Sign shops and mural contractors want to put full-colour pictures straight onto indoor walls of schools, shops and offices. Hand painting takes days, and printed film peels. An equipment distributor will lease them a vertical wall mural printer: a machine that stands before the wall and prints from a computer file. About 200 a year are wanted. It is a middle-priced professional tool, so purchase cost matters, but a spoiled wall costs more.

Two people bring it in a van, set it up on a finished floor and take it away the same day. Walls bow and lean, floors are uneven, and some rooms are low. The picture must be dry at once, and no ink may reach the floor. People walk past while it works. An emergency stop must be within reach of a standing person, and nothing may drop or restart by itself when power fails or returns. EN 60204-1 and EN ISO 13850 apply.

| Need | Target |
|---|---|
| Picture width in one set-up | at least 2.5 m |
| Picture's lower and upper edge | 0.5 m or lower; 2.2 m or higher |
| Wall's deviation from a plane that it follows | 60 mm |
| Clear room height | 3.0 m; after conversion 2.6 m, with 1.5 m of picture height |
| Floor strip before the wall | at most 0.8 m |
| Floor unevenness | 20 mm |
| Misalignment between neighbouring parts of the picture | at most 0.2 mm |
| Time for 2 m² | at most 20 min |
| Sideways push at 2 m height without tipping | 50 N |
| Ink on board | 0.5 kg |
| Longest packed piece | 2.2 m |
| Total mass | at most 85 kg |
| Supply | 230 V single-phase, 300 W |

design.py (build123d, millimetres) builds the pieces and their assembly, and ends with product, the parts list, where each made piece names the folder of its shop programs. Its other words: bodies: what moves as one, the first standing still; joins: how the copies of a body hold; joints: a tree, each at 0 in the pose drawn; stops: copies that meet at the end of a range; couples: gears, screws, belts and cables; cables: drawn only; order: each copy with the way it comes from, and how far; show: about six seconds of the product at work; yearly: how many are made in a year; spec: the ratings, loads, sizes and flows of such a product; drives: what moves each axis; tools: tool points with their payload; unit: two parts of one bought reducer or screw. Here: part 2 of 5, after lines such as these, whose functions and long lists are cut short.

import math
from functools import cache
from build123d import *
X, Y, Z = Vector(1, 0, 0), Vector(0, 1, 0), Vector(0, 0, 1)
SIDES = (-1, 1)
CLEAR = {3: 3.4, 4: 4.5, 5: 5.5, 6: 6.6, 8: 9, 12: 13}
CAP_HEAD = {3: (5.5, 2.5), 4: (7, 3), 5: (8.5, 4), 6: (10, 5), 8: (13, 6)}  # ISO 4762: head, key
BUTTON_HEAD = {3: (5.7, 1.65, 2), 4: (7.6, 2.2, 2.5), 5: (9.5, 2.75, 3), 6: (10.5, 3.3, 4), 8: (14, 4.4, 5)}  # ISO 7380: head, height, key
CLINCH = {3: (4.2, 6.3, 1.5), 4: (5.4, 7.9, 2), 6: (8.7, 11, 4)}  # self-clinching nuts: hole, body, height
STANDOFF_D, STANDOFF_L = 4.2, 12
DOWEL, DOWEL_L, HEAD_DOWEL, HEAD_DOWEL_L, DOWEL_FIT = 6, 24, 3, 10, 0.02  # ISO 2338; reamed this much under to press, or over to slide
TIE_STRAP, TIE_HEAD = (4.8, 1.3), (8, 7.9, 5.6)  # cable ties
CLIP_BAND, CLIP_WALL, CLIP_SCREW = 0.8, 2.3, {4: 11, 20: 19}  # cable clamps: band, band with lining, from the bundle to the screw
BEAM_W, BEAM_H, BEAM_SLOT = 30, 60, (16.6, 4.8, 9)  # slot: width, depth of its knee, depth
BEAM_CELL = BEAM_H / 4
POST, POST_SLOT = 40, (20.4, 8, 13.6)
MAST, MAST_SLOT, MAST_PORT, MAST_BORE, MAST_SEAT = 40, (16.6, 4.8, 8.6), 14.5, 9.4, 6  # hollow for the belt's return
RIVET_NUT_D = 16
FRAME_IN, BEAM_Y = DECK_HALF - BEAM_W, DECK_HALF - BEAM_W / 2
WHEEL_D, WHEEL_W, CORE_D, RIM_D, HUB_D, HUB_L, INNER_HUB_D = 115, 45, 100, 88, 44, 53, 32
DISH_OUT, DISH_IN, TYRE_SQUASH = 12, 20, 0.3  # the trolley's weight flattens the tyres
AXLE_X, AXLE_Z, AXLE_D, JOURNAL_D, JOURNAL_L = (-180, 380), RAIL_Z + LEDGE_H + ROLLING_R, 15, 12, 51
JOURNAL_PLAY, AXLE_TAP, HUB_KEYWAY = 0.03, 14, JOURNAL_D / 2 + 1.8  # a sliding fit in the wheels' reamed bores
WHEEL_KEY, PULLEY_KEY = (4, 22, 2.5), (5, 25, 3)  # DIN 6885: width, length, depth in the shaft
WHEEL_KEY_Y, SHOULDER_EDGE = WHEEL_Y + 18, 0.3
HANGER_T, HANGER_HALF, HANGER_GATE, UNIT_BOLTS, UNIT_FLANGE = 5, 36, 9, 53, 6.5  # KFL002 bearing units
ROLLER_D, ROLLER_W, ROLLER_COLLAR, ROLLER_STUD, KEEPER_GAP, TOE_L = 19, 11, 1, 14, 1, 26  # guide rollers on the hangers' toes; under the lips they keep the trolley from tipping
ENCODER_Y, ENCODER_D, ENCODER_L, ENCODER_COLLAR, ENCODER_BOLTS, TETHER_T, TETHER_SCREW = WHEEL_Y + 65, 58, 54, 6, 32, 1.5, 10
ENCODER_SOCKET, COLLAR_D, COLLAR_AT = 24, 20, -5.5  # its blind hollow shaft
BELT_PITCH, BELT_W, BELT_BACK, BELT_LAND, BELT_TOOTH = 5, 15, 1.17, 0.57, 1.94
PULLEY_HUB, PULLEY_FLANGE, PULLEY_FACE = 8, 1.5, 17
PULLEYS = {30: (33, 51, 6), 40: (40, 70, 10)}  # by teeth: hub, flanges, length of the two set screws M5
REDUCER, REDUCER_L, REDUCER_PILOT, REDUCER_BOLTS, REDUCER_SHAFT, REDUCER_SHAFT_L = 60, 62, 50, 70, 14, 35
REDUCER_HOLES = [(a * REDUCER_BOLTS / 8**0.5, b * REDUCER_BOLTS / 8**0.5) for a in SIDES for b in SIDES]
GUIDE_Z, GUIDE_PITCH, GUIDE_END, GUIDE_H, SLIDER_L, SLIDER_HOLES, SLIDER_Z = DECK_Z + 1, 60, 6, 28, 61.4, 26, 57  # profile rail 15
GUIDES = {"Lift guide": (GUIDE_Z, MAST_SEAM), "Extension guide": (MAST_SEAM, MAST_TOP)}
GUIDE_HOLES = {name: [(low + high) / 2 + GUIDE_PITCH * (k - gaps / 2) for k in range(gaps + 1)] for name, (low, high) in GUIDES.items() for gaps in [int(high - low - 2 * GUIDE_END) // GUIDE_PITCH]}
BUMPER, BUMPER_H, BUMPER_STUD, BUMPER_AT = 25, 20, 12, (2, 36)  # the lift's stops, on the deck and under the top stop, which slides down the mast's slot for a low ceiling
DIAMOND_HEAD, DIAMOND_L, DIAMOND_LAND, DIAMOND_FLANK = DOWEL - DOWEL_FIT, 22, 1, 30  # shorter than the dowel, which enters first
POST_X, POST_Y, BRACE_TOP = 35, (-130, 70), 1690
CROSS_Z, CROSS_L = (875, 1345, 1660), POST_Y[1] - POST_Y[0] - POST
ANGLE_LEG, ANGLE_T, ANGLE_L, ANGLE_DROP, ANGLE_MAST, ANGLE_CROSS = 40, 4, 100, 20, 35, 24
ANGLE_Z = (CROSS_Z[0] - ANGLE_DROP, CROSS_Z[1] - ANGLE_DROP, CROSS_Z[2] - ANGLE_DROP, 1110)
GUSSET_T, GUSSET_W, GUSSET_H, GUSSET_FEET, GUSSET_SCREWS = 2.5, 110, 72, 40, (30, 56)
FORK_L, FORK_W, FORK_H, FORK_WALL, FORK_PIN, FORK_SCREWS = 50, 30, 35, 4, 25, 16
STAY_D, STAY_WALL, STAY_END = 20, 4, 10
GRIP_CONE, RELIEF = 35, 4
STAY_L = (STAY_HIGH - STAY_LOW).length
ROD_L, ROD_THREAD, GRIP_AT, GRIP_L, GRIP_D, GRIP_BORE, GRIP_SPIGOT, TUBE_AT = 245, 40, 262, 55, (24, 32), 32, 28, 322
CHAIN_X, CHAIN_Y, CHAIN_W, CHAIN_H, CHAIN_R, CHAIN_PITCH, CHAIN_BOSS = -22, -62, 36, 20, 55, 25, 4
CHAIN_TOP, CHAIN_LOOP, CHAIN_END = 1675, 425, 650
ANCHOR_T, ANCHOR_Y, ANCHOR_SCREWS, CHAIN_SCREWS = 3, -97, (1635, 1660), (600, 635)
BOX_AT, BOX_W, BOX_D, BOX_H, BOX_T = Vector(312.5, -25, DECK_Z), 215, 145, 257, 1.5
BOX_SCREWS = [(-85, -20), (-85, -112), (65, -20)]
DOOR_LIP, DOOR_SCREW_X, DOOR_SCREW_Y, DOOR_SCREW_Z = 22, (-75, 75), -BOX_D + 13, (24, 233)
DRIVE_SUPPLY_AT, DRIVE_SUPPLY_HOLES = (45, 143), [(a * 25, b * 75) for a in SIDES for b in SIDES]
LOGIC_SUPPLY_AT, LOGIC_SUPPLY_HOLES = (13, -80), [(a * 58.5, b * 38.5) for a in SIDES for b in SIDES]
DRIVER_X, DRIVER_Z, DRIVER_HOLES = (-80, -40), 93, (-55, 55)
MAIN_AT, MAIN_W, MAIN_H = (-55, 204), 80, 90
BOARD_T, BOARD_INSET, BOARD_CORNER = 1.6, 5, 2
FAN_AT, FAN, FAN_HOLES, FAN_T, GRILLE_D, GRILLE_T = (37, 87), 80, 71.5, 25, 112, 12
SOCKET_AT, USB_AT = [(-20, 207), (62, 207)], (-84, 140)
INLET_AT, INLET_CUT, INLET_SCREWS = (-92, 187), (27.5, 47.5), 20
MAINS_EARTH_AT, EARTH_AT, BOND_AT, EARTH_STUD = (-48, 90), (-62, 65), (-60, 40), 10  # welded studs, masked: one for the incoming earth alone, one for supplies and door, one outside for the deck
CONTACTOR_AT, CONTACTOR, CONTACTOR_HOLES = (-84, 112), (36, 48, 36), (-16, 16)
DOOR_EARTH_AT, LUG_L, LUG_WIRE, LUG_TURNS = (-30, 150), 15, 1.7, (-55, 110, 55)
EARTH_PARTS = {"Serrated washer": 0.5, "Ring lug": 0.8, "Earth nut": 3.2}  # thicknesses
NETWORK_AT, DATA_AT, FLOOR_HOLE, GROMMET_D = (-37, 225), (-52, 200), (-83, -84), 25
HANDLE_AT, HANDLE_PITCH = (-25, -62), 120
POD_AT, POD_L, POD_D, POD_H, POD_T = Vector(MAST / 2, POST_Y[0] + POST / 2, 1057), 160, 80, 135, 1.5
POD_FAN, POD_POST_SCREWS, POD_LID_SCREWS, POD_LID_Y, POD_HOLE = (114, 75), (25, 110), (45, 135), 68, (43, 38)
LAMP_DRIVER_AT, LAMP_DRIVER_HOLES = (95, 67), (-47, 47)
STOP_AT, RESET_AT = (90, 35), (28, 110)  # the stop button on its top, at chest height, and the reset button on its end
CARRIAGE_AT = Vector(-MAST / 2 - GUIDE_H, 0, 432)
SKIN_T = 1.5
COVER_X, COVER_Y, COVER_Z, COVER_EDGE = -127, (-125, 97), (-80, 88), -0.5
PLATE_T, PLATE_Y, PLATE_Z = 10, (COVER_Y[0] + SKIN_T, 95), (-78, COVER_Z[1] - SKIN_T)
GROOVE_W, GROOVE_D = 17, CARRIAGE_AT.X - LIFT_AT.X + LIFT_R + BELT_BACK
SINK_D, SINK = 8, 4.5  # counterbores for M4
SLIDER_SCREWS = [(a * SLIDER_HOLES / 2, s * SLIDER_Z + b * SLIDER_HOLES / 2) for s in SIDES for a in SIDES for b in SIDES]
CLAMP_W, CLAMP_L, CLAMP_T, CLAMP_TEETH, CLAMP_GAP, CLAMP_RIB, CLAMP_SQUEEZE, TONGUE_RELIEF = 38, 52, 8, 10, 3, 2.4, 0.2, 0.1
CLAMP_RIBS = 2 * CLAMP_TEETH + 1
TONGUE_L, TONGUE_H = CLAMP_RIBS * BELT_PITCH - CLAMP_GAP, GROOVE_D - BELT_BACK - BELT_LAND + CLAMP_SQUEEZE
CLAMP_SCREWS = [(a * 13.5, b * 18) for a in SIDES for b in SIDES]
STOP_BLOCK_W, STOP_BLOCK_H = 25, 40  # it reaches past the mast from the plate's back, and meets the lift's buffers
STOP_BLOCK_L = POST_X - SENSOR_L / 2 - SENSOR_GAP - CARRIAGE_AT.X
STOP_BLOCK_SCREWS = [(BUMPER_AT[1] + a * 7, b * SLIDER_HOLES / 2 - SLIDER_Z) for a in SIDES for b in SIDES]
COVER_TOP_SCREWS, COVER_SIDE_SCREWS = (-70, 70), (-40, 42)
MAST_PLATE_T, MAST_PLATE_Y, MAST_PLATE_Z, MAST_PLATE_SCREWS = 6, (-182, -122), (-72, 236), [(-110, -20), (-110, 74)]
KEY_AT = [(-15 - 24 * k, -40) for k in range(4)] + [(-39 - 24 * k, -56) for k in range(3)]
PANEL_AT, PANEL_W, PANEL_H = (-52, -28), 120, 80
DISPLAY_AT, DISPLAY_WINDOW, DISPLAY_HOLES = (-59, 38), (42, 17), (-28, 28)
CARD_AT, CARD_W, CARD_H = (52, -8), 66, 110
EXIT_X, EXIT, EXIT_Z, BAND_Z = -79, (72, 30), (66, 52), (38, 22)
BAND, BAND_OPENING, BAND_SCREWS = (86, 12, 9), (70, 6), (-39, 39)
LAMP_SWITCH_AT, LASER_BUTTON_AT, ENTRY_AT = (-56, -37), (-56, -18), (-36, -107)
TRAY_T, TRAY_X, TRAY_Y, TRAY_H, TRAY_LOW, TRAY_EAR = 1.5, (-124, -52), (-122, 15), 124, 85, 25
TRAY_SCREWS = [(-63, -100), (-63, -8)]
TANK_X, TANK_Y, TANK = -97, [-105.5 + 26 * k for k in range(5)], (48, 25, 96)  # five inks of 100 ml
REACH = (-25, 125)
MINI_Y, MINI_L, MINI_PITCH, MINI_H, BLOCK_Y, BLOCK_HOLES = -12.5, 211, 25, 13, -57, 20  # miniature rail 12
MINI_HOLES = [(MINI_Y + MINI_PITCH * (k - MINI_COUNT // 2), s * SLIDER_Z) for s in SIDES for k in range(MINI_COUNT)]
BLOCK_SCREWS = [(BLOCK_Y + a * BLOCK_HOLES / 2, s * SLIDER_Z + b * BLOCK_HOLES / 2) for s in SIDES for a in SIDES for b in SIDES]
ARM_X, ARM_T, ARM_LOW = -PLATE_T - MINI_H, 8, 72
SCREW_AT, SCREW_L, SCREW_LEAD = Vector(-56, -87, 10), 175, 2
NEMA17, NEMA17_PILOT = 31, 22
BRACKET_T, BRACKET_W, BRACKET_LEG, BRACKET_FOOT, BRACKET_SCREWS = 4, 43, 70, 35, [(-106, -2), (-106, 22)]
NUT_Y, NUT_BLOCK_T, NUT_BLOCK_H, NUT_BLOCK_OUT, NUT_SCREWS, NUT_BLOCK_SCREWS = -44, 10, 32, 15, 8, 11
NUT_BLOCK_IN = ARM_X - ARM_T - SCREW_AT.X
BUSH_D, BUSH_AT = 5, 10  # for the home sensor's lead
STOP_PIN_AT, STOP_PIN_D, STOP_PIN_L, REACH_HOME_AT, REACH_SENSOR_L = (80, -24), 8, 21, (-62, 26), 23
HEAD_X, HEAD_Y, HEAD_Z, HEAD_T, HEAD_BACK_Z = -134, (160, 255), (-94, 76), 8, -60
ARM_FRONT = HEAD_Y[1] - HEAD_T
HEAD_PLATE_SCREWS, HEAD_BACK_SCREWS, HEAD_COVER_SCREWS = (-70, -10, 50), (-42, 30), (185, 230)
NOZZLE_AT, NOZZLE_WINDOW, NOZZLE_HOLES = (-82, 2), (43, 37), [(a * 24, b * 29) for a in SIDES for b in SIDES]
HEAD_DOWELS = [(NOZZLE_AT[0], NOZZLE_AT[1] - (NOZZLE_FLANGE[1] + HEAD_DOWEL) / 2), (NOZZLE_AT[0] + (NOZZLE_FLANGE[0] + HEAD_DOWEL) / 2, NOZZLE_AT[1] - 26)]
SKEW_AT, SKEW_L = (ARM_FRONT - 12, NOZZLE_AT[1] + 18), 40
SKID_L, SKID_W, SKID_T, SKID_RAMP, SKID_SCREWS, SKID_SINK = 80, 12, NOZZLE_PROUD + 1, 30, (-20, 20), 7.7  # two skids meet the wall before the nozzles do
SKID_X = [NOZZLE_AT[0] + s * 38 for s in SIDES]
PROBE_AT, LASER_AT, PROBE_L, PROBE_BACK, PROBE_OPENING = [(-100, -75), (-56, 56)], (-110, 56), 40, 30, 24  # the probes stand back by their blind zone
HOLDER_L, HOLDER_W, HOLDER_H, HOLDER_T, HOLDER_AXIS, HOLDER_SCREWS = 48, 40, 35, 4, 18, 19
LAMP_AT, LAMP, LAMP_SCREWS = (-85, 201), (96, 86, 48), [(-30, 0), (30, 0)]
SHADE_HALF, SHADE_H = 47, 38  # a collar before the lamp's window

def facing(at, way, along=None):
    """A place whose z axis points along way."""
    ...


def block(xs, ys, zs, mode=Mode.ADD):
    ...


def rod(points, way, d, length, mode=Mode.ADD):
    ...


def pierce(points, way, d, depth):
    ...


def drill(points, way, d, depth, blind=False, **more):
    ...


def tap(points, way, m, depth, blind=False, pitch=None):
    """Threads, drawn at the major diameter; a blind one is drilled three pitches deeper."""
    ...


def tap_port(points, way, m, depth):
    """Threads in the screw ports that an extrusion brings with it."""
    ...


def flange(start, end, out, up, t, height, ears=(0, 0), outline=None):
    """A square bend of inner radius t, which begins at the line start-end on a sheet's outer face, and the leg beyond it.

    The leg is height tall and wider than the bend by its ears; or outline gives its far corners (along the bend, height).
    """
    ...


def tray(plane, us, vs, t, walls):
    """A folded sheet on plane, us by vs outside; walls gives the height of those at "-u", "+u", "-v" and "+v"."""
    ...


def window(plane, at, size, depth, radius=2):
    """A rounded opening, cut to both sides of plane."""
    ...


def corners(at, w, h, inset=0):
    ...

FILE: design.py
def make_post_gusset():
    """About the foot of the post's face."""
    t, half = GUSSET_T, GUSSET_W / 2
    with BuildPart() as gusset:
        with BuildSketch(Plane.XZ):
            with BuildLine():
                Polyline((0, 2 * t), (half, 2 * t), (half, 14))
                RadiusArc((half, 14), (POST / 2, 52), 40)
                Polyline((POST / 2, 52), (POST / 2, GUSSET_H), (0, GUSSET_H))
                mirror(about=Plane.YZ)
            make_face()
            with Locations(*[(0, z) for z in GUSSET_SCREWS]):
                Circle(CLEAR[6] / 2, mode=Mode.SUBTRACT)
        extrude(amount=t, dir=-Y)
        flange((-half, 0, 2 * t), (half, 0, 2 * t), -Z, -Y, t, 28)
        drill([(s * GUSSET_FEET, -BEAM_Y - POST_Y[0] + POST / 2, t) for s in SIDES], -Z, CLEAR[6], t)
    return gusset.part


def make_stay_fork():
    with BuildPart() as fork:
        with BuildSketch(Plane.YZ):
            Rectangle(FORK_W, FORK_H, align=(Align.CENTER, Align.MIN))
            with Locations((0, FORK_WALL)):
                Rectangle(FORK_W - 2 * FORK_WALL, FORK_H, align=(Align.CENTER, Align.MIN), mode=Mode.SUBTRACT)
        extrude(amount=FORK_L / 2, both=True)
        drill([(0, -FORK_W / 2, FORK_PIN)], Y, 6.1, FORK_W)
        drill([(s * FORK_SCREWS, 0, 0) for s in SIDES], Z, CLEAR[6], FORK_WALL)
    return fork.part


def make_stay_rod():
    """About its pin."""
    r = STAY_D / 2
    with BuildPart() as bar:
        with BuildSketch(Plane.XZ):
            Polygon((0, -STAY_END), (r, -STAY_END), (r, ROD_L), (6.9, ROD_L), (6.9, ROD_L + RELIEF), (8, ROD_L + RELIEF), (8, ROD_L + ROD_THREAD - 1.1), (6.9, ROD_L + ROD_THREAD), (0, ROD_L + ROD_THREAD), align=None)
        revolve(axis=Axis.Z)
        drill([(0, -r, 0)], Y, 6.1, STAY_D)
    return bar.part


def make_stay_grip():
    """A differential screw, M14 x 2 above and M16 x 1.5 below: each turn lengthens the stay by 0.5 mm, which plumbs the mast."""
    end = GRIP_L + GRIP_SPIGOT
    with BuildPart() as grip:
        with BuildSketch(Plane.XZ):
            Polygon((0, 0), (GRIP_D[0] / 2, 0), (GRIP_D[1] / 2, GRIP_CONE), (GRIP_D[1] / 2, GRIP_L), (5.5, GRIP_L), (5.5, GRIP_L + RELIEF), (7, GRIP_L + RELIEF), (7, end - 1.5), (5.5, end), (0, end), align=None)
        revolve(axis=Axis.Z)
        tap([(0, 0, 0)], Z, 16, GRIP_BORE, blind=True)
    return grip.part


def make_stay_tube():
    with BuildPart() as tube:
        with BuildSketch():
            Circle(STAY_D / 2)
            Circle(STAY_D / 2 - STAY_WALL, mode=Mode.SUBTRACT)
        extrude(amount=STAY_L + STAY_END - TUBE_AT)
        tap_port([(0, 0, 0)], Z, 14, 32)
        drill([(0, -STAY_D / 2, STAY_L - TUBE_AT)], Y, 6.1, STAY_D)
    return tube.part


def make_chain_anchor():
    """About the top cross beam's face."""
    t, side = ANCHOR_T, CHAIN_Y - CHAIN_H / 2 - CHAIN_BOSS
    with BuildPart() as anchor:
        tray(Plane((0, 0, 0), x_dir=-Y, z_dir=-X), (-side, 11 - ANCHOR_Y), (-42, BEAM_H / 2), t, {"-u": MAST / 2 - CHAIN_X + 10})
        pierce([(0, ANCHOR_Y, c * BEAM_CELL) for c in SIDES], -X, CLEAR[6], t)
        pierce([(CHAIN_X - MAST / 2, side, z - CROSS_Z[2]) for z in ANCHOR_SCREWS], -Y, CLEAR[4], t)
    return anchor.part


# ======================================================================== Control box and lamp driver box
def make_control_box():
    t, half = BOX_T, BOX_W / 2
    with BuildPart() as box:
        tray(Plane.XZ, (-half, half), (0, BOX_H), t, dict.fromkeys(("-u", "+u", "-v", "+v"), BOX_D))
        pierce([(DRIVE_SUPPLY_AT[0] + x, 0, DRIVE_SUPPLY_AT[1] + z) for x, z in DRIVE_SUPPLY_HOLES], -Y, CLEAR[4], t)
        pierce([(x, 0, DRIVER_Z + z) for x in DRIVER_X for z in DRIVER_HOLES], -Y, CLINCH[4][0], t)
        pierce([(x, 0, z) for x, z in corners(MAIN_AT, MAIN_W, MAIN_H, BOARD_INSET)], -Y, STANDOFF_D, t)
        pierce([(x, y, 0) for x, y in BOX_SCREWS], Z, CLINCH[6][0], t)
        pierce([(LOGIC_SUPPLY_AT[0] + x, LOGIC_SUPPLY_AT[1] + y, 0) for x, y in LOGIC_SUPPLY_HOLES], Z, CLEAR[3], t)
        pierce([(*FLOOR_HOLE, 0)], Z, GROMMET_D, t)
        pierce([(HANDLE_AT[0] + s * HANDLE_PITCH / 2, HANDLE_AT[1], BOX_H) for s in SIDES], -Z, CLEAR[6], t)
        pierce([(-half, DOOR_SCREW_Y, z) for z in DOOR_SCREW_Z], X, CLEAR[4], BOX_W)
        pierce([(x, DOOR_SCREW_Y, BOX_H) for x in DOOR_SCREW_X], -Z, CLEAR[4], t)
        pierce([(-half, *NETWORK_AT)], X, 20.2, t)
        pierce([(half, *DATA_AT)], -X, 16.2, t)
        pierce([(half, CONTACTOR_AT[0], CONTACTOR_AT[1] + z) for z in CONTACTOR_HOLES], -X, CLEAR[4], t)
        pierce([(half, INLET_AT[0] + s * INLET_SCREWS, INLET_AT[1]) for s in SIDES], -X, CLINCH[3][0], t)
        window(Plane.YZ.offset(half), [INLET_AT], INLET_CUT, t)  # for an IEC C14 inlet with fuse and switch
        window(Plane.YZ.offset(half), [(-50 - 7 * k, 233) for k in range(10)], (4, 24), t, 1.5)  # air outlet
    return box.part


def make_control_door():
    t, half = BOX_T, BOX_W / 2 - BOX_T
    with BuildPart() as door:
        tray(Plane((0, -BOX_D, 0), x_dir=-X, z_dir=Y), (-half, half), (t + 0.3, BOX_H - t), t, dict.fromkeys(("-u", "+u", "+v"), DOOR_LIP))
        pierce([(x, DOOR_SCREW_Y, BOX_H - t) for x in DOOR_SCREW_X], -Z, CLINCH[4][0], t)
        pierce([(-half, DOOR_SCREW_Y, z) for z in DOOR_SCREW_Z], X, CLINCH[4][0], 2 * half)
        pierce([(FAN_AT[0], -BOX_D, FAN_AT[1])], Y, FAN - 4, t)
        pierce([(x, -BOX_D, z) for x, z in corners(FAN_AT, FAN_HOLES, FAN_HOLES)], Y, CLEAR[4], t)
        pierce([(x, -BOX_D, z) for x, z in (*SOCKET_AT, USB_AT)], Y, 20.2, t)
    return door.part


def make_lamp_box():
    t = POD_T
    with BuildPart() as box:
        tray(Plane((0, 0, 0), x_dir=-X, z_dir=Y), (-POD_L, 0), (0, POD_H), t, dict.fromkeys(("-u", "+u", "-v", "+v"), POD_D))
        pierce([(POD_FAN[0], 0, POD_FAN[1])], Y, FAN - 4, t)
        pierce([(x, 0, z) for x, z in corners(POD_FAN, FAN_HOLES, FAN_HOLES)], Y, CLINCH[4][0], t)
        pierce([(POST_X - POD_AT.X, 0, z) for z in POD_POST_SCREWS], Y, CLEAR[6], t)
        pierce([(0, -MAST / 2 - ANGLE_CROSS - POD_AT.Y, ANGLE_Z[3] + ANGLE_DROP + c * BEAM_CELL - POD_AT.Z) for c in SIDES], X, CLINCH[6][0], t)
        pierce([(x, POD_LID_Y, 0) for x in POD_LID_SCREWS], Z, CLEAR[4], POD_H)
        pierce([(*POD_HOLE, 0)], Z, GROMMET_D, POD_H)
        pierce([(*STOP_AT, POD_H)], -Z, 22.3, t)  # for a 22 mm stop button
        pierce([(POD_L, *RESET_AT)], -X, 16.2, t)
        window(Plane.YZ, [(15, 71)], (10, 72), t, 4)  # air outlet
    return box.part


def make_lamp_box_lid():
    t = POD_T
    with BuildPart() as lid:
        tray(Plane.XZ.offset(-POD_D), (t + 0.3, POD_L - t - 0.3), (t, POD_H - t), t, dict.fromkeys(("-v", "+v"), 21))
        pierce([(x, POD_LID_Y, 0) for x in POD_LID_SCREWS], Z, CLINCH[4][0], POD_H)
        pierce([(LAMP_DRIVER_AT[0] + x, POD_D, LAMP_DRIVER_AT[1]) for x in LAMP_DRIVER_HOLES], -Y, CLEAR[4], t)
    return lid.part


def board(width, height):
    with BuildPart() as blank:
        with BuildSketch():
            RectangleRounded(width, height, BOARD_CORNER)
            with Locations(*corners((0, 0), width, height, BOARD_INSET)):
                Circle(1.6, mode=Mode.SUBTRACT)
        extrude(amount=BOARD_T)
    return blank.part


def make_main_board():
    return board(MAIN_W, MAIN_H)


def make_carriage_board():
    return board(PANEL_W, PANEL_H)


# ======================================================================== Carriage
def make_carriage_plate():
    with BuildPart() as plate:
        block((-PLATE_T, 0), PLATE_Y, PLATE_Z)
        block((-GROOVE_D, 0), (-GROOVE_W / 2, GROOVE_W / 2), PLATE_Z, Mode.SUBTRACT)  # the belt passes here
        sunk = [(-PLATE_T, y, z) for y, z in SLIDER_SCREWS + CLAMP_SCREWS + STOP_BLOCK_SCREWS]
        drill(sunk, X, CLEAR[4], PLATE_T)
        drill(sunk, X, SINK_D, SINK, flat=True)
        tap([(-PLATE_T, y, z) for y, z in (*MINI_HOLES, REACH_HOME_AT)], X, 3, PLATE_T)
        tap([(-PLATE_T, y, z) for y, z in (*BRACKET_SCREWS, *MAST_PLATE_SCREWS, STOP_PIN_AT)], X, 4, PLATE_T)
        tap([(-PLATE_T / 2, y, PLATE_Z[1]) for y in COVER_TOP_SCREWS], -Z, 4, 9, blind=True)
        tap([(-PLATE_T / 2, PLATE_Y[0], z) for z in COVER_SIDE_SCREWS], Y, 4, 9, blind=True)
    return plate.part


def make_belt_clamp():
    """Its ribbed tongue lies in the plate's groove, backed by the sliders, and squeezes ten teeth of each of the belt's ends, which meet over the middle rib."""
    with BuildPart() as clamp:
        block((-CLAMP_L / 2, CLAMP_L / 2), (-CLAMP_W / 2, CLAMP_W / 2), (-CLAMP_T, 0))
        block((-CLAMP_L / 2, CLAMP_L / 2), (-BELT_W / 2, BELT_W / 2), (0, TONGUE_RELIEF))
        block((-TONGUE_L / 2, TONGUE_L / 2), (-BELT_W / 2, BELT_W / 2), (TONGUE_RELIEF, TONGUE_H))
        with Locations((0, 0, TONGUE_H)):
            with GridLocations(BELT_PITCH, 1, CLAMP_RIBS - 1, 1):
                Box(CLAMP_GAP, BELT_W, 2 * CLAMP_RIB, mode=Mode.SUBTRACT)
        tap([(z, y, 0) for y, z in CLAMP_SCREWS], -Z, 4, CLAMP_T)
    return clamp.part


def make_stop_block():
    """About the middle of its seat on the carriage plate."""
    with BuildPart() as stop:
        block((0, STOP_BLOCK_L), (-STOP_BLOCK_W / 2, STOP_BLOCK_W / 2), (-STOP_BLOCK_H / 2, STOP_BLOCK_H / 2))
        tap([(0, y - BUMPER_AT[1], z + SLIDER_Z) for y, z in STOP_BLOCK_SCREWS], X, 4, 12, blind=True)
    return stop.part


def make_chain_bracket():
    (y0, y1), (z0, z1) = MAST_PLATE_Y, MAST_PLATE_Z
    with BuildPart() as bracket:
        with BuildSketch(Plane.YZ) as outline:
            Polygon((y0 + 22, z0), (y1 + 20, z0), (y1 + 20, 82), (y1, 102), (y1, z1), (y0, z1), (y0, z0 + 50), align=None)
            fillet(outline.vertices(), 4)
            with Locations(*MAST_PLATE_SCREWS, *[(CHAIN_Y - 2 * CHAIN_R, z - CARRIAGE_AT.Z) for z in CHAIN_SCREWS]):
                Circle(CLEAR[4] / 2, mode=Mode.SUBTRACT)
        extrude(amount=MAST_PLATE_T)
    return bracket.part


def make_carriage_cover():
    t = SKIN_T
    studs = corners(PANEL_AT, PANEL_W, PANEL_H, BOARD_INSET) + corners(CARD_AT, CARD_W, CARD_H, BOARD_INSET) + [(DISPLAY_AT[0] + y, DISPLAY_AT[1]) for y in DISPLAY_HOLES]
    with BuildPart() as cover:
        tray(Plane.YZ.offset(COVER_X), COVER_Y, COVER_Z, t, dict.fromkeys(("-u", "+u", "-v", "+v"), COVER_EDGE - COVER_X))
        block((-GROOVE_D - 2, 0), (-GROOVE_W / 2 - 2, GROOVE_W / 2 + 2), COVER_Z, Mode.SUBTRACT)  # for the belt
        block((ARM_X - ARM_T - 2, 0), (COVER_Y[1] - t, COVER_Y[1]), (-ARM_LOW - 2, HEAD_Z[1] + 1), Mode.SUBTRACT)  # for the arm
        window(Plane.XZ.offset(-COVER_Y[1]), [(EXIT_X, EXIT_Z[0])], EXIT, t, 8)
        pierce([(EXIT_X + x, COVER_Y[1], BAND_Z[0]) for x in BAND_SCREWS], -Y, CLINCH[3][0], t)
        window(Plane.YZ.offset(COVER_X), [DISPLAY_AT], DISPLAY_WINDOW, t, 1)
        pierce([(COVER_X, y, z) for y, z in KEY_AT], X, 5, t)
        pierce([(COVER_X, y, z) for y, z in studs], X, STANDOFF_D, t)
        pierce([(-PLATE_T / 2, y, COVER_Z[1]) for y in COVER_TOP_SCREWS], -Z, CLEAR[4], t)
        pierce([(TANK_X, y, COVER_Z[1]) for y in TANK_Y], -Z, 10, t)  # room for the tanks' screw heads
        pierce([(x, y, COVER_Z[1]) for x, y in TRAY_SCREWS], -Z, CLINCH[4][0], t)
        pierce([(*ENTRY_AT, COVER_Z[1])], -Z, GROMMET_D, t)
        pierce([(-PLATE_T / 2, COVER_Y[0], z) for z in COVER_SIDE_SCREWS], Y, CLEAR[4], t)
        pierce([(LAMP_SWITCH_AT[0], COVER_Y[0], LAMP_SWITCH_AT[1])], Y, 16.2, t)
        pierce([(LASER_BUTTON_AT[0], COVER_Y[0], LASER_BUTTON_AT[1])], Y, 8.2, t)
    return cover.part


def make_ink_tray():
    """Stands on z = 0; the side toward the mast is welded in."""
    t, (x0, x1), (y0, y1) = TRAY_T, TRAY_X, TRAY_Y
    with BuildPart() as rack:
        with BuildSketch(Plane.YZ.offset(x0)):
            Polygon((y0 + 2 * t, 2 * t), (y1 - 2 * t, 2 * t), (y1 - 2 * t, TRAY_LOW), (y1 - 4 * t, TRAY_LOW), (y1 - 4 * t, TRAY_LOW + 3), (y1 + 12, TRAY_LOW + 3),
                    (y1 + TRAY_EAR, TRAY_H - 4), (y1 + TRAY_EAR, TRAY_H), (y0 + 2 * t, TRAY_H), align=None)
        extrude(amount=t)
        flange((x0, y0 + 2 * t, 2 * t), (x0, y0 + 2 * t, TRAY_H), -Y, X, t, x1 - x0)
        flange((x0, y1 - 2 * t, 2 * t), (x0, y1 - 2 * t, TRAY_LOW), Y, X, t, x1 - x0)
        flange((x0, y0 + 2 * t, 2 * t), (x0, y1 - 2 * t, 2 * t), -Z, X, t, x1 - x0 - 3 * t)
        window(Plane.YZ.offset(x0), [(-36, 57)], (86, 30), t)
        window(Plane.XZ.offset(-y0), [((x0 + x1) / 2, 61)], (50, 42), t)
        window(Plane.XZ.offset(-y1), [(x1 - 11, 16)], (14, 20), t)  # for the ink tubes
        pierce([(x, y, 0) for x, y in TRAY_SCREWS + [(TANK_X, y) for y in TANK_Y]], Z, CLEAR[4], t)
    return rack.part


def make_tray_back():
    t, x1, (y0, y1) = TRAY_T, TRAY_X[1], TRAY_Y
    near, far = y0 + t, y1 - t
    with BuildPart() as back:
        with BuildSketch(Plane.YZ.offset(x1)):
            Polygon((near, 3 * t), (far, 3 * t), (far, TRAY_LOW + 3), (y1 + 12, TRAY_LOW + 3), (y1 + TRAY_EAR, TRAY_H - 4), (y1 + TRAY_EAR, TRAY_H), (near, TRAY_H), align=None)
        extrude(amount=-t)
        flange((x1, near + t, 3 * t), (x1, far - t, 3 * t), -Z, -X, t, 19)
        pierce([(x, y, t) for x, y in TRAY_SCREWS], Z, CLEAR[4], t)
    return back.part


# ======================================================================== Head slide
def make_motor_angle():
    """About its heel; the motor sits inside the long leg."""
    t, axis = BRACKET_T, -PLATE_T - SCREW_AT.X
    with BuildPart() as angle:
        with BuildSketch():
            Rectangle(BRACKET_LEG, t, align=Align.MIN)
            Rectangle(t, BRACKET_FOOT, align=Align.MIN)
        extrude(amount=BRACKET_W / 2, both=True)
        drill([(axis, 0, 0)], Y, NEMA17_PILOT + 0.25, t)  # NEMA 17 face
        drill([(x, 0, z) for x, z in corners((axis, 0), NEMA17, NEMA17)], Y, CLEAR[3], t)
        drill([(BUSH_AT, 0, REACH_HOME_AT[1] - SCREW_AT.Z)], Y, BUSH_D, t)
        drill([(0, SCREW_AT.Y + t - y, z - SCREW_AT.Z) for y, z in BRACKET_SCREWS], X, CLEAR[4], t)
    return angle.part


def make_nut_block():
    """About the nut's flange."""
    with BuildPart() as holder:
        block((-NUT_BLOCK_OUT, NUT_BLOCK_IN), (-NUT_BLOCK_H / 2, NUT_BLOCK_H / 2), (-NUT_BLOCK_T, 0))
        drill([(0, 0, 0)], -Z, 10.4, NUT_BLOCK_T)
        tap([(s * NUT_SCREWS, 0, 0) for s in SIDES], -Z, 3, NUT_BLOCK_T)
        drill([(-NUT_BLOCK_OUT, s * NUT_BLOCK_SCREWS, -NUT_BLOCK_T / 2) for s in SIDES], X, CLEAR[4], NUT_BLOCK_IN + NUT_BLOCK_OUT)
    return holder.part


def make_slide_arm():
    rear, notch, neck, front = BLOCK_Y - 16, NUT_Y - NUT_BLOCK_T - 2, HEAD_Y[0], ARM_FRONT
    low, top, gap, mid = HEAD_Z[0] + SKIN_T + 0.5, HEAD_Z[1] - SKIN_T, BRACKET_W / 2 + 1.5, ARM_X - ARM_T / 2
    with BuildPart() as arm:
        with BuildSketch(Plane.YZ.offset(ARM_X)) as outline:
            Polygon((rear, -ARM_LOW), (neck, -ARM_LOW), (neck, low), (front, low), (front, top), (rear, top),
                    (rear, SCREW_AT.Z + gap), (notch, SCREW_AT.Z + gap), (notch, SCREW_AT.Z - gap), (rear, SCREW_AT.Z - gap), align=None)
            fillet([v for v in outline.vertices() if v.X < front], 3)
            with Locations((STOP_PIN_AT[0] - sum(REACH) / 2, STOP_PIN_AT[1])):  # its ends are the slide's stops
                SlotOverall(REACH[1] - REACH[0] + STOP_PIN_D, STOP_PIN_D + 1, mode=Mode.SUBTRACT)
            with Locations((30, 24), (112, 24)):  # lightening
                RectangleRounded(68, 66, 8, mode=Mode.SUBTRACT)
        extrude(amount=-ARM_T)
        drill([(ARM_X - ARM_T, y, z) for y, z in BLOCK_SCREWS], X, CLEAR[3], ARM_T)
        tap([(ARM_X - ARM_T, NUT_Y - NUT_BLOCK_T / 2, SCREW_AT.Z + s * NUT_BLOCK_SCREWS) for s in SIDES] + [(ARM_X - ARM_T, neck + 13, z) for z in HEAD_BACK_SCREWS], X, 4, ARM_T)
        tap([(mid, front, z) for z in HEAD_PLATE_SCREWS], -Y, 4, 10, blind=True)
        tap([(mid, y, top) for y in HEAD_COVER_SCREWS], -Z, 4, 9, blind=True)
        tap([(ARM_X, *SKEW_AT)], -X, 3, ARM_T)
    return arm.part


def make_head_plate():
    """About its wall-side face."""
    mid = ARM_X - ARM_T / 2
    sunk = [(mid, 0, z) for z in HEAD_PLATE_SCREWS] + [(x + s * HOLDER_SCREWS, 0, z) for x, z in PROBE_AT for s in SIDES]
    with BuildPart() as plate:
        with BuildSketch(Plane.XZ) as outline:
            Polygon((HEAD_X + SKIN_T, HEAD_Z[0] + SKIN_T + 0.5), (mid + 8, HEAD_Z[0] + SKIN_T + 0.5), (mid + 8, HEAD_Z[1] - SKIN_T), (HEAD_X + SKIN_T, HEAD_Z[1] - SKIN_T), align=None)
            fillet(outline.vertices(), 3)
            with Locations(NOZZLE_AT):
                RectangleRounded(*NOZZLE_WINDOW, 3, mode=Mode.SUBTRACT)
            with Locations(*PROBE_AT):
                Circle(PROBE_OPENING / 2, mode=Mode.SUBTRACT)
        extrude(amount=HEAD_T)
        drill(sunk, -Y, CLEAR[4], HEAD_T, countersink=9.2)
        with Locations(*[facing(p, -Y) for p in sunk]):
            Cone(4.6, 0, 4.6, align=(Align.CENTER, Align.CENTER, Align.MIN), mode=Mode.SUBTRACT)
        tap([(NOZZLE_AT[0] + x, 0, NOZZLE_AT[1] + z) for x, z in NOZZLE_HOLES] + [(x, 0, NOZZLE_AT[1] + z) for x in SKID_X for z in SKID_SCREWS], -Y, 3, HEAD_T)
        drill([(x, 0, z) for x, z in HEAD_DOWELS], -Y, HEAD_DOWEL - DOWEL_FIT, HEAD_T, ream=True)
        tap([(LASER_AT[0], 0, LASER_AT[1])], -Y, 12, HEAD_T, pitch=1)
        tap([(HEAD_X + SKIN_T, -HEAD_T / 2, z) for z in HEAD_BACK_SCREWS], X, 4, 9, blind=True)
    return plate.part


def make_skid():
    ramp, screws = SKID_T / math.tan(math.radians(SKID_RAMP)), [(x, 0, SKID_T) for x in SKID_SCREWS]
    with BuildPart() as skid:
        with BuildSketch(Plane.XZ):
            Polygon((-SKID_L / 2, 0), (SKID_L / 2, 0), (SKID_L / 2 - ramp, SKID_T), (ramp - SKID_L / 2, SKID_T), align=None)
        extrude(amount=SKID_W / 2, both=True)
        drill(screws, -Z, CLEAR[3], SKID_T, countersink=SKID_SINK)
        with Locations(*[facing(p, -Z) for p in screws]):
            Cone(SKID_SINK / 2, 0, SKID_SINK / 2, align=(Align.CENTER, Align.CENTER, Align.MIN), mode=Mode.SUBTRACT)
    return skid.part

def make_probe_holder():
    """A piece of channel, about the middle of its web's back; one leg lies on the head plate, the other holds a wall probe."""
    half = HOLDER_W / 2
    with BuildPart() as holder:
        with BuildSketch(Plane.YZ):
            Rectangle(HOLDER_W, HOLDER_H, align=(Align.CENTER, Align.MIN))
            with Locations((0, HOLDER_T)):
                Rectangle(HOLDER_W - 2 * HOLDER_T, HOLDER_H, align=(Align.CENTER, Align.MIN), mode=Mode.SUBTRACT)
        extrude(amount=HOLDER_L / 2, both=True)
        drill([(0, -half, HOLDER_AXIS)], Y, 18.5, HOLDER_T)
        drill([(0, half, HOLDER_AXIS)], -Y, PROBE_OPENING, HOLDER_T)
        tap([(s * HOLDER_SCREWS, half, HOLDER_AXIS) for s in SIDES], -Y, 4, HOLDER_T)
    return holder.part


def make_head_cover():
    t = SKIN_T
    with BuildPart() as cover:
        tray(Plane.YZ.offset(HEAD_X), (HEAD_Y[0], HEAD_Y[1] + 1), HEAD_Z, t, dict.fromkeys(("-v", "+v"), ARM_X + 2 - HEAD_X))
        pierce([(HEAD_X, HEAD_Y[1] - HEAD_T / 2, z) for z in HEAD_BACK_SCREWS], X, CLEAR[4], t)
        pierce([(ARM_X - ARM_T / 2, y, HEAD_Z[1]) for y in HEAD_COVER_SCREWS], -Z, CLEAR[4], t)
        pierce([(LAMP_AT[0] + x, LAMP_AT[1] + y, HEAD_Z[1]) for x, y in LAMP_SCREWS], -Z, CLEAR[4], t)
    return cover.part


def make_lamp_shade():
    """A collar round the lamp's window, as far forward as the head plate; the head cover closes it below, and its screws hold the foot."""
    t, low, (x0, x1) = SKIN_T, HEAD_Z[1], [LAMP_AT[0] + s * SHADE_HALF for s in SIDES]
    y0, y1 = LAMP_AT[1] + LAMP[1] / 2 + 0.5, HEAD_Y[1]
    with BuildPart() as shade:
        tray(Plane((0, 0, low + SHADE_H), x_dir=X, z_dir=-Z), (x0, x1), (-y1, -y0), t, {"-u": SHADE_H - 0.3, "+u": SHADE_H - 2 * t})
        flange((x1 - t, y0, low + 2 * t), (x1 - t, y1, low + 2 * t), -Z, X, t, ARM_X + 2 - x1 + t, (y0 - HEAD_COVER_SCREWS[0] + 7, 0))
        pierce([(ARM_X - ARM_T / 2, y, low) for y in HEAD_COVER_SCREWS], Z, CLEAR[4], t)
    return shade.part


def make_head_back():
    t, side = SKIN_T, ARM_X - ARM_T
    with BuildPart() as back:
        tray(Plane((0, HEAD_Y[0], 0), x_dir=-X, z_dir=Y), (-side, -HEAD_X - t - 0.5), (HEAD_BACK_Z, HEAD_Z[1] - t - 2), t, {"-u": 22})
        pierce([(side, HEAD_Y[0] + 13, z) for z in HEAD_BACK_SCREWS], -X, CLEAR[4], t)
        window(Plane.XZ.offset(-HEAD_Y[0]), [(EXIT_X, EXIT_Z[1])], EXIT, t, 8)  # the leads, the ink tubes and the upper probe's plug
        pierce([(EXIT_X + x, HEAD_Y[0], BAND_Z[1]) for x in BAND_SCREWS], Y, CLINCH[3][0], t)
    return back.part


# ======================================================================== Standard parts
def turned(*profile):
    """Revolves (radius, z) corners about z, in the part that is being built."""
    with BuildSketch(Plane.XZ) as section:
        Polygon(*profile, align=None)
    revolve(section.sketch, axis=Axis.Z)


def hexagon(flats, z, height, mode=Mode.ADD):
    with BuildSketch(Plane.XY.offset(z)) as outline:
        RegularPolygon(flats / 2, 6, major_radius=False)
    extrude(outline.sketch, amount=height, mode=mode)


def rounded_block(size, zs, radius, at=(0, 0), mode=Mode.ADD):
    with BuildSketch(Plane.XY.offset(zs[0])) as outline:
        with Locations(at):
            RectangleRounded(*size, radius)
    extrude(outline.sketch, amount=zs[1] - zs[0], mode=mode)


def make_screw(kind, m, length):
    r, tip = m / 2, min(0.12 * m, 0.6)
    shank = [(0, -length), (r - tip, -length), (r, tip - length)]
    with BuildPart() as screw:
        if kind == "Cap":
            d, key = CAP_HEAD[m]
            turned(*shank, (r, 0), (d / 2, 0), (d / 2, 0.9 * m), (d / 2 - 0.1 * m, m), (0, m))
            hexagon(key, m, -0.55 * m, Mode.SUBTRACT)
        elif kind == "Button":
            d, h, key = BUTTON_HEAD[m]
            turned(*shank, (r, 0), (d / 2, 0), (d / 2, 0.15 * h), (0.45 * d, 0.4 * h), (0.33 * d, 0.8 * h), (0.21 * d, h), (0, h))
            hexagon(key, h, -0.6 * h, Mode.SUBTRACT)
        elif kind == "Hex":
            turned(*shank, (r, 0), (0, 0))
            hexagon(CAP_HEAD[m][0], 0, 2 * m / 3)
        elif kind == "Sunk":
            turned(*shank, (r, -0.62 * m), (1.12 * m, 0), (0, 0))
            hexagon(BUTTON_HEAD[m][2], 0, -0.44 * m, Mode.SUBTRACT)
        else:
            turned(*shank, (r, 0), (0, 0))
            hexagon(m / 2, 0, -min(0.39 * length, 0.8 * m), Mode.SUBTRACT)
    return screw.part


def make_nut(m, flats, height, collar=0):
    with BuildPart() as nut:
        hexagon(flats, 0, height)
        if collar:
            rod([(0, 0, height)], Z, 0.9 * flats, collar)
        pierce([(0, 0, 0)], Z, m, height + collar)
    return nut.part


def make_ring(outer, bore, height):
    with BuildPart() as ring:
        turned((bore / 2, 0), (outer / 2, 0), (outer / 2, height), (bore / 2, height))
    return ring.part


def make_pin(d, length):
    with BuildPart() as pin:
        turned((0, 0), (d / 2 - 0.5, 0), (d / 2, 0.5), (d / 2, length - 0.5), (d / 2 - 0.5, length), (0, length))
    return pin.part


def make_diamond_pin():
    """The lower half is relieved to two lands, which look along x: it locates that way, and leaves room along y."""
    head, shank, shoulder = DIAMOND_HEAD / 2, DOWEL / 2, DIAMOND_L / 2
    slope = math.tan(math.radians(DIAMOND_FLANK))
    tip = math.sqrt(head**2 - (DIAMOND_LAND / 2) ** 2) + DIAMOND_LAND / 2 / slope
    with BuildPart() as pin:
        turned((0, 0), (head - 0.5, 0), (head, 1), (head, shoulder), (shank, shoulder), (shank, DIAMOND_L - 0.5), (shank - 0.5, DIAMOND_L), (0, DIAMOND_L))
        with BuildSketch():
            Circle(DOWEL)
            Polygon((tip, 0), (0, tip * slope), (-tip, 0), (0, -tip * slope), align=None, mode=Mode.SUBTRACT)
        extrude(amount=shoulder, mode=Mode.SUBTRACT)
    return pin.part


def make_spring_pin():
    with BuildPart() as pin:
        turned((1.5, 0), (2.2, 0), (2.52, 0.9), (2.52, 19.1), (2.2, 20), (1.5, 20))
        block((0, 3), (-0.2, 0.2), (0, 20), Mode.SUBTRACT)
    return pin.part


def make_clinch_nut(m):
    hole, d, h = CLINCH[m]
    with BuildPart() as nut:
        turned((m / 2, -0.9), (hole / 2, -0.9), (hole / 2, 0), (d / 2, 0), (d / 2, h), (m / 2, h))
    return nut.part


def make_hammer_nut(m):
    with BuildPart() as nut:
        with BuildSketch(Plane.YZ):
            Polygon((-8, 0), (-8, -2.4), (-6.2, -4.2), (6.2, -4.2), (8, -2.4), (8, 0), (3.9, 0), (3.9, 1.6), (-3.9, 1.6), (-3.9, 0), align=None)
        extrude(amount=3.9, both=True)
        pierce([(0, 0, -5)], Z, m, 7)
    return nut.part


def make_rivet_nut():
    r = RIVET_NUT_D / 2
    with BuildPart() as nut:
        turned((6, -2), (11, -2), (11, 0), (r, 0), (r, 20), (6, 20))
    return nut.part


def make_key(width, length, _):
    with BuildPart() as key:
        with BuildSketch():
            SlotOverall(length, width)
        extrude(amount=width)
    return key.part


def make_buffer():
    with BuildPart() as buffer:
        turned((0, -BUMPER_STUD), (3, -BUMPER_STUD), (3, 0), (BUMPER / 2, 0), (BUMPER / 2, BUMPER_H), (0, BUMPER_H))
    return buffer.part


def make_weld_stud():
    with BuildPart() as stud:
        turned((0, 0), (2, 0), (2, EARTH_STUD - 0.5), (1.5, EARTH_STUD), (0, EARTH_STUD))
    return stud.part


def make_ring_lug():
    t = EARTH_PARTS["Ring lug"]
    with BuildPart() as lug:
        turned((2.15, 0), (4, 0), (4, t), (2.15, t))
        block((3, LUG_L), (-1.5, 1.5), (0, t))
        rod([(LUG_L, 0, LUG_WIRE)], -X, 2 * LUG_WIRE, 7)
    return lug.part


def make_cable_clamp(d):
    """Stands on z = 0 with its screw at the origin; the bundle runs along y."""
    r, axis = d / 2 + CLIP_WALL, (-CLIP_SCREW[d], 0, d / 2 + CLIP_WALL)
    with BuildPart() as clip:
        block((axis[0], 6), (-6, 6), (0, 2 * CLIP_BAND))
        rod([Vector(axis) - Y * 7.2], Y, 2 * r, 14.4)
        pierce([Vector(axis) - Y * 7.2], Y, d, 14.4)
        pierce([(0, 0, 0)], Z, 5.3, 2 * CLIP_BAND)
    return clip.part


def make_band_clamp():
    with BuildPart() as clamp:
        rounded_block(BAND[:2], (0, BAND[2]), 2)
        block((-BAND_OPENING[0] / 2, BAND_OPENING[0] / 2), (-BAND[1], BAND[1]), (0, BAND_OPENING[1]), Mode.SUBTRACT)
        pierce([(x, 0, 0) for x in BAND_SCREWS], Z, CLEAR[3], BAND[2])
    return clamp.part


def make_cable_tie():
    """Drawn tight round the leads behind a grommet, through which it can't pass."""
    r, (width, t), (along, across, out) = GROMMET_D / 2 - 3, TIE_STRAP, TIE_HEAD
    with BuildPart() as tie:
        turned((r, 0), (r + t, 0), (r + t, width), (r, width))
        block((r + 0.3, r + out), (-along / 2, along / 2), (0, across))
    return tie.part


def make_cable_bush():
    r = BUSH_D / 2
    with BuildPart() as bush:
        turned((1.5, -BRACKET_T - 1), (r + 0.5, -BRACKET_T - 1), (r + 0.5, -BRACKET_T), (r, -BRACKET_T), (r, 0), (r + 1, 0), (r + 1, 1), (1.5, 1))
    return bush.part


def make_grommet():
    r = GROMMET_D / 2
    with BuildPart() as grommet:
        turned((r - 3, -3), (r + 1.5, -3), (r + 1.5, -1.5), (r, -1.5), (r, 0), (r + 2.5, 0), (r + 2.5, 1), (r + 1, 2), (r - 3, 2))
    return grommet.part


def make_edge_grommet():
    w, h = EXIT
    with BuildPart() as grommet:
        rounded_block((w, h), (-SKIN_T, 0), 8)
        for zs in ((0, 1), (-SKIN_T - 1, -SKIN_T)):
            rounded_block((w + 3, h + 3), zs, 9.5)
        rounded_block((w - 3, h - 3), (-4, 2), 6.5, mode=Mode.SUBTRACT)
    return grommet.part


def make_star_knob():
    with BuildPart() as knob:
        with BuildSketch(Plane.XY.offset(12)) as star:
            Circle(25)
            with PolarLocations(27, 5):
                Circle(10, mode=Mode.SUBTRACT)
            fillet(star.vertices(), 2.5)
        extrude(amount=14)
        turned((0, -20), (4, -20), (4, 0), (9, 0), (11, 12), (0, 12))
    return knob.part


def make_wing_nut():
    with BuildPart() as nut:
        with BuildSketch(Plane.XZ) as wings:
            Polygon((-6, 1), (6, 1), (26, 9), (26, 18), (8, 12), (-8, 12), (-26, 18), (-26, 9), align=None)
            fillet([v for v in wings.vertices() if abs(v.X) > 20], 3)
        extrude(amount=2.5, both=True)
        rod([(0, 0, 0)], Z, 16, 12)
        pierce([(0, 0, 0)], Z, 6, 13)
    return nut.part


# ======================================================================== Bearings, guides and drives, as they are sold
def make_wheel_core():
    with BuildPart() as core:
        with BuildSketch(Plane.XZ):
            Polygon((JOURNAL_D / 2 + SHOULDER_EDGE, 0), (INNER_HUB_D / 2, 0), (INNER_HUB_D / 2, DISH_IN), (RIM_D / 2, DISH_IN), (RIM_D / 2, 0), (CORE_D / 2, 0), (CORE_D / 2, WHEEL_W),
                    (RIM_D / 2, WHEEL_W), (RIM_D / 2, WHEEL_W - DISH_OUT), (HUB_D / 2, WHEEL_W - DISH_OUT), (HUB_D / 2, HUB_L - 1), (HUB_D / 2 - 1, HUB_L),
                    (JOURNAL_D / 2, HUB_L), (JOURNAL_D / 2, SHOULDER_EDGE), align=None)
        revolve(axis=Axis.Z)
        block((0, HUB_KEYWAY), (-WHEEL_KEY[0] / 2, WHEEL_KEY[0] / 2), (0, HUB_L), Mode.SUBTRACT)
    return core.part


def make_tyre():
    with BuildPart() as tyre:
        with BuildSketch(Plane.XZ) as section:
            Polygon((CORE_D / 2, 0), (WHEEL_D / 2, 0), (WHEEL_D / 2, WHEEL_W), (CORE_D / 2, WHEEL_W), align=None)
            fillet(section.vertices().group_by(Axis.X)[-1], 4)
        revolve(axis=Axis.Z)
    return tyre.part


def make_roller_stud():
    """About its collar's seat."""
    top = ROLLER_COLLAR + ROLLER_W
    with BuildPart() as stud:
        turned((0, -ROLLER_STUD), (3, -ROLLER_STUD), (3, 0), (5.5, 0), (5.5, ROLLER_COLLAR - 0.05), (4, ROLLER_COLLAR - 0.05), (4, top - 1.95), (5.5, top - 1.95), (5.5, top), (0, top))
        hexagon(3, -ROLLER_STUD, 4, Mode.SUBTRACT)  # turns the eccentric, which presses the roller on the ledge
    return stud.part


def make_guide_roller():
    r, low, top = ROLLER_D / 2, ROLLER_COLLAR, ROLLER_COLLAR + ROLLER_W
    with BuildPart() as roller:
        turned((4.05, low), (r - 0.5, low), (r, low + 0.5), (r, top - 0.5), (r - 0.5, top), (5.6, top), (5.6, top - 2), (4.05, top - 2))
    return roller.part


def make_bearing_housing():
    with BuildPart() as housing:
        with BuildSketch() as outline:
            Polygon((-35, -5), (0, -18), (35, -5), (35, 5), (0, 18), (-35, 5), align=None)
            fillet(outline.vertices(), 4)
        extrude(amount=UNIT_FLANGE)
        rod([(0, 0, 0)], Z, 36, 13)
        pierce([(0, 0, 0)], Z, 23.2, 13)
        pierce([(0, 0, 2.95)], Z, 28.1, 7.1)
        pierce([(s * UNIT_BOLTS / 2, 0, 0) for s in SIDES], Z, 7, UNIT_FLANGE)
    return housing.part


def make_bearing_insert():
    with BuildPart() as insert:
        turned((AXLE_D / 2, 1), (11.5, 1), (11.5, 3), (14, 3), (14, 10), (11.5, 10), (11.5, 19.5), (AXLE_D / 2, 19.5))
        pierce([(0, 0, 16.3)], X, 4, 12)
    return insert.part


def make_pulley(teeth, bore):
    hub, flanges, _ = PULLEYS[teeth]
    r, low = teeth * BELT_PITCH / (2 * math.pi) - BELT_LAND, PULLEY_HUB + PULLEY_FLANGE
    with BuildPart() as pulley:
        with BuildSketch(Plane.XY.offset(low)):
            Circle(r)
            with PolarLocations(r, teeth):
                Polygon((0.3, 1.75), (-2.16, 0.9), (-2.16, -0.9), (0.3, -1.75), align=None, mode=Mode.SUBTRACT)
        extrude(amount=PULLEY_FACE)
        rod([(0, 0, PULLEY_HUB), (0, 0, low + PULLEY_FACE)], Z, flanges, PULLEY_FLANGE)
        rod([(0, 0, 0)], Z, hub, PULLEY_HUB)
        pierce([(0, 0, 0)], Z, bore, 30)
        block((0, bore / 2 + 2.3), (-2.5, 2.5), (0, 30), Mode.SUBTRACT)
        for way in (X, Y):
            pierce([(0, 0, PULLEY_HUB / 2)], way, 5, hub / 2)
    return pulley.part


def make_belt(teeth, centres, phase):
    """Round two like pulleys at x = 0 and x = centres; the first tooth lies phase pitches along the run at +y."""
    r = teeth * BELT_PITCH / (2 * math.pi)
    half = centres + math.pi * r

    def point(s, depth):
        sign, s = (1, s % half) if s % (2 * half) < half else (-1, s % half)
        turn = max(s - centres, 0) / r
        x, y = min(s, centres) + (r - depth) * math.sin(turn), (r - depth) * math.cos(turn)
        return (x, y, 0) if sign > 0 else (centres - x, -y, 0)

    tooth = ((-1.5, BELT_LAND), (-0.75, BELT_LAND + BELT_TOOTH), (0.75, BELT_LAND + BELT_TOOTH), (1.5, BELT_LAND))
    inside = [point((k + phase) * BELT_PITCH + u, depth) for k in range(round(2 * half / BELT_PITCH)) for u, depth in tooth]
    with BuildSketch() as back:
        with Locations((centres / 2, 0)):
            SlotCenterToCenter(centres, 2 * (r + BELT_BACK))
    with BuildPart() as belt:
        extrude(Face(back.wire(), [Wire.make_polygon(inside)]), amount=BELT_W, dir=Z)
    return belt.part


def make_reducer():
    with BuildPart() as reducer:
        rounded_block((REDUCER, REDUCER), (-14, 0), 3)
        rounded_block((REDUCER, REDUCER), (-REDUCER_L, 18 - REDUCER_L), 3)
        rod([(0, 0, 3)], -Z, REDUCER_PILOT, 3)
        rod([(0, 0, 0)], -Z, REDUCER - 2, REDUCER_L)
        pierce([(0, 0, 3)], -Z, 17.1, 23)
        pierce([(x, y, 0) for x, y in REDUCER_HOLES], -Z, 5, 10)
    return reducer.part


def make_reducer_shaft():
    r = REDUCER_SHAFT / 2
    with BuildPart() as shaft:
        turned((0, -19.9), (8.5, -19.9), (8.5, 4), (r, 4), (r, REDUCER_SHAFT_L - 0.5), (r - 0.5, REDUCER_SHAFT_L), (0, REDUCER_SHAFT_L))
        block((0, r + 2), (-2.5, 2.5), (7, 32))  # key
    return shaft.part


def motor_body(side, top, length, corner):
    with BuildSketch(Plane.XY.offset(top)) as outline:
        Rectangle(side, side)
        chamfer(outline.vertices(), corner)
    extrude(outline.sketch, amount=-length)


def make_travel_motor():
    with BuildPart() as motor:
        motor_body(56.4, -REDUCER_L, 5, 2)
        motor_body(56.4, -REDUCER_L - 5, 71, 8)
        block((28, 36), (-8, 8), (-REDUCER_L - 72, -REDUCER_L - 60))  # socket
    return motor.part


def make_lift_motor():
    with BuildPart() as motor:
        motor_body(60, -REDUCER_L, 8, 2)
        motor_body(60, -REDUCER_L - 8, 88, 9)  # stator and brake
        rod([(0, 0, -REDUCER_L - 96)], -Z, 56, 20)  # encoder
        for z in (-30, -85):  # sockets for power and brake, and for the encoder
            block((30, 40), (-9, 9), (z - REDUCER_L - 9, z - REDUCER_L + 9))
    return motor.part


def make_encoder():
    with BuildPart() as encoder:
        turned((7.05, 0), (ENCODER_D / 2, 0), (ENCODER_D / 2, ENCODER_L - 2), (ENCODER_D / 2 - 2, ENCODER_L), (0, ENCODER_L), (0, ENCODER_SOCKET), (7.05, ENCODER_SOCKET))
        pierce([(s * ENCODER_BOLTS / 2, 0, 0) for s in SIDES], Z, 3, 6)
    return encoder.part


def make_encoder_shaft():
    with BuildPart() as shaft:
        low, high = (COLLAR_AT + s * ENCODER_COLLAR / 2 for s in SIDES)
        turned((5, low), (COLLAR_D / 2, low), (COLLAR_D / 2, high), (7, high), (7, ENCODER_SOCKET - 0.2), (5, ENCODER_SOCKET - 0.2))
        pierce([(0, 0, COLLAR_AT)], -X, 3, COLLAR_D)
    return shaft.part


def guide_bar(size, length, play, mode=Mode.ADD):
    width, waist, h = size
    w, n = width / 2 + play, waist / 2 + play
    half = [(w, -play), (w, 0.45 * h), (n, 0.58 * h), (n, 0.68 * h), (w, 0.8 * h), (w, h + play)]
    with BuildSketch(Plane.YZ) as section:
        Polygon(*half, *[(-y, z) for y, z in half[::-1]], align=None)
    extrude(section.sketch, amount=length / 2, both=True, mode=mode)


GUIDE_15, GUIDE_12 = (15, 11, 15), (12, 10, 8)  # width, waist, height


def make_guide(size, length, pitch, count, hole, head, sink):
    with BuildPart() as guide:
        guide_bar(size, length, 0)
        with Locations((0, 0, size[2])):
            with GridLocations(pitch, 1, count, 1):
                CounterBoreHole(hole / 2, head / 2, sink)
    return guide.part


def make_lift_guide(name):
    low, high = GUIDES[name]
    return make_guide(GUIDE_15, high - low, GUIDE_PITCH, len(GUIDE_HOLES[name]), 4.5, 7.5, 5.3)


def make_slider(size, length, steel, width, gap, height, holes, m, deep):
    with BuildPart() as slider:
        block((-steel / 2, steel / 2), (-width / 2, width / 2), (gap, height))
        block((-length / 2, length / 2), (0.5 - width / 2, width / 2 - 0.5), (gap, height - 1))  # end caps and wipers
        guide_bar(size, length, 0.05, Mode.SUBTRACT)
        pierce([(x, y, height) for x, y in corners((0, 0), holes, holes)], -Z, m, deep)
    return slider.part


def make_reach_motor():
    with BuildPart() as motor:
        motor_body(42.3, 0, 34, 4.5)
        rod([(0, 0, 0)], Z, NEMA17_PILOT, 2)
        pierce([(0, 0, 2)], -Z, 8.1, 22)
        pierce([(x, y, 0) for x, y in corners((0, 0), NEMA17, NEMA17)], -Z, 3, 4.5)
        block((-8, 8), (21, 27), (-32, -24))  # socket
    return motor.part


def make_lead_screw():
    with BuildPart() as screw:
        turned((0, -19.9), (4, -19.9), (4, SCREW_L - 0.8), (3.2, SCREW_L), (0, SCREW_L))
    return screw.part


def make_lead_nut():
    with BuildPart() as nut:
        turned((4.05, -10), (5.1, -10), (5.1, 0), (11, 0), (11, 3.5), (5.1, 3.5), (5.1, 5), (4.05, 5))
        with PolarLocations(NUT_SCREWS, 4):
            Hole(1.75)
    return nut.part


def chain_links(section, places):
    """Links 20 high and 36 wide with a bar on each side, along the outlines that section draws for a height."""
    for height, width, mode in ((CHAIN_H, CHAIN_W, Mode.ADD), (CHAIN_H - 5, CHAIN_W - 8, Mode.SUBTRACT)):
        with BuildSketch(Plane.YZ) as outline:
            add(section(height))
        extrude(outline.sketch, amount=width / 2, both=True, mode=mode)
    with Locations(*places):
        Box(CHAIN_W - 8, CHAIN_H + 4, 12, mode=Mode.SUBTRACT)
        with Locations(*[(s * CHAIN_W / 2, 0, 0) for s in SIDES]):
            Box(2, CHAIN_H + 4, 2, mode=Mode.SUBTRACT)


def make_cable_chain():
    """The run that hangs from the brace at y = 0, and the loop below z = 0."""
    def section(height):
        with BuildSketch(mode=Mode.PRIVATE) as outline:
            with Locations((-CHAIN_R, 0)):
                Circle(CHAIN_R + height / 2)
                Circle(CHAIN_R - height / 2, mode=Mode.SUBTRACT)
                Rectangle(4 * CHAIN_R, 2 * CHAIN_R, align=(Align.CENTER, Align.MIN), mode=Mode.SUBTRACT)
            Rectangle(height, length, align=(Align.CENTER, Align.MIN))
        return outline.sketch

    length = CHAIN_TOP - CHAIN_LOOP
    links = [Pos(0, 0, CHAIN_PITCH * (k + 0.5)) for k in range(length // CHAIN_PITCH - 3)]
    with BuildPart() as chain:
        chain_links(section, links + [Pos(0, -CHAIN_R, 0) * Rot(-turn, 0, 0) * Pos(0, CHAIN_R, 0) for turn in range(18, 180, 36)])
        block((-10, 10), (-CHAIN_H / 2 - CHAIN_BOSS, -CHAIN_H / 2), (length - 55, length))
        pierce([(0, -CHAIN_H / 2 - CHAIN_BOSS, z - CHAIN_LOOP) for z in ANCHOR_SCREWS], Y, 4, CHAIN_BOSS + 2.5)
    return chain.part


def make_chain_end():
    """The run that rises with the carriage."""
    def section(height):
        with BuildSketch(mode=Mode.PRIVATE) as outline:
            Polygon((y - height / 2, 0.2), (y + height / 2, 0.2), (y + height / 2, length), (y - height / 2, length), align=None)
        return outline.sketch

    y, length = -2 * CHAIN_R, CHAIN_END - CHAIN_LOOP
    with BuildPart() as chain:
        chain_links(section, [Pos(0, y, CHAIN_PITCH * (k + 0.5)) for k in range(length // CHAIN_PITCH - 3)])
        block((-CHAIN_W / 2 - 2, -CHAIN_W / 2), (y - CHAIN_H / 2, y + CHAIN_H / 2), (length - 65, length))
        pierce([(-CHAIN_W / 2 - 2, y, z - CHAIN_LOOP) for z in CHAIN_SCREWS], X, 4, 6)
    return chain.part


# ======================================================================== Electrical and ink units, as they are sold
def make_panel_unit(m, behind, *front):
    """A round unit for a panel at z = 0: its thread reaches behind it; front is the outline before it."""
    with BuildPart() as unit:
        turned((0, -behind), (m / 2 - 1, -behind), (m / 2 - 1, -10), (m / 2, -10), (m / 2, 0), *front, (0, front[-1][1]))
    return unit.part


def make_stop_head():
    with BuildPart() as head:
        turned((0, 11), (9, 11), (9, 20), (20, 22), (20, 33), (14, 38), (0, 39))
    return head.part


def make_data_socket():
    with BuildPart() as socket:
        add(make_panel_unit(20, 22, (11, 0), (11, 3)))
        rounded_block((24, 38), (0, 6), 11)
        block((-2.5, 2.5), (-6, 6), (-4, 6), Mode.SUBTRACT)  # USB, type A
    return socket.part


def make_gland():
    with BuildPart() as gland:
        turned((5, -9), (8, -9), (8, 0), (9, 0), (9, 18), (7, 23), (5, 23))
        for z in (0, 10):
            hexagon(19, z, 5)
        pierce([(0, 0, -9)], Z, 10, 32)
    return gland.part
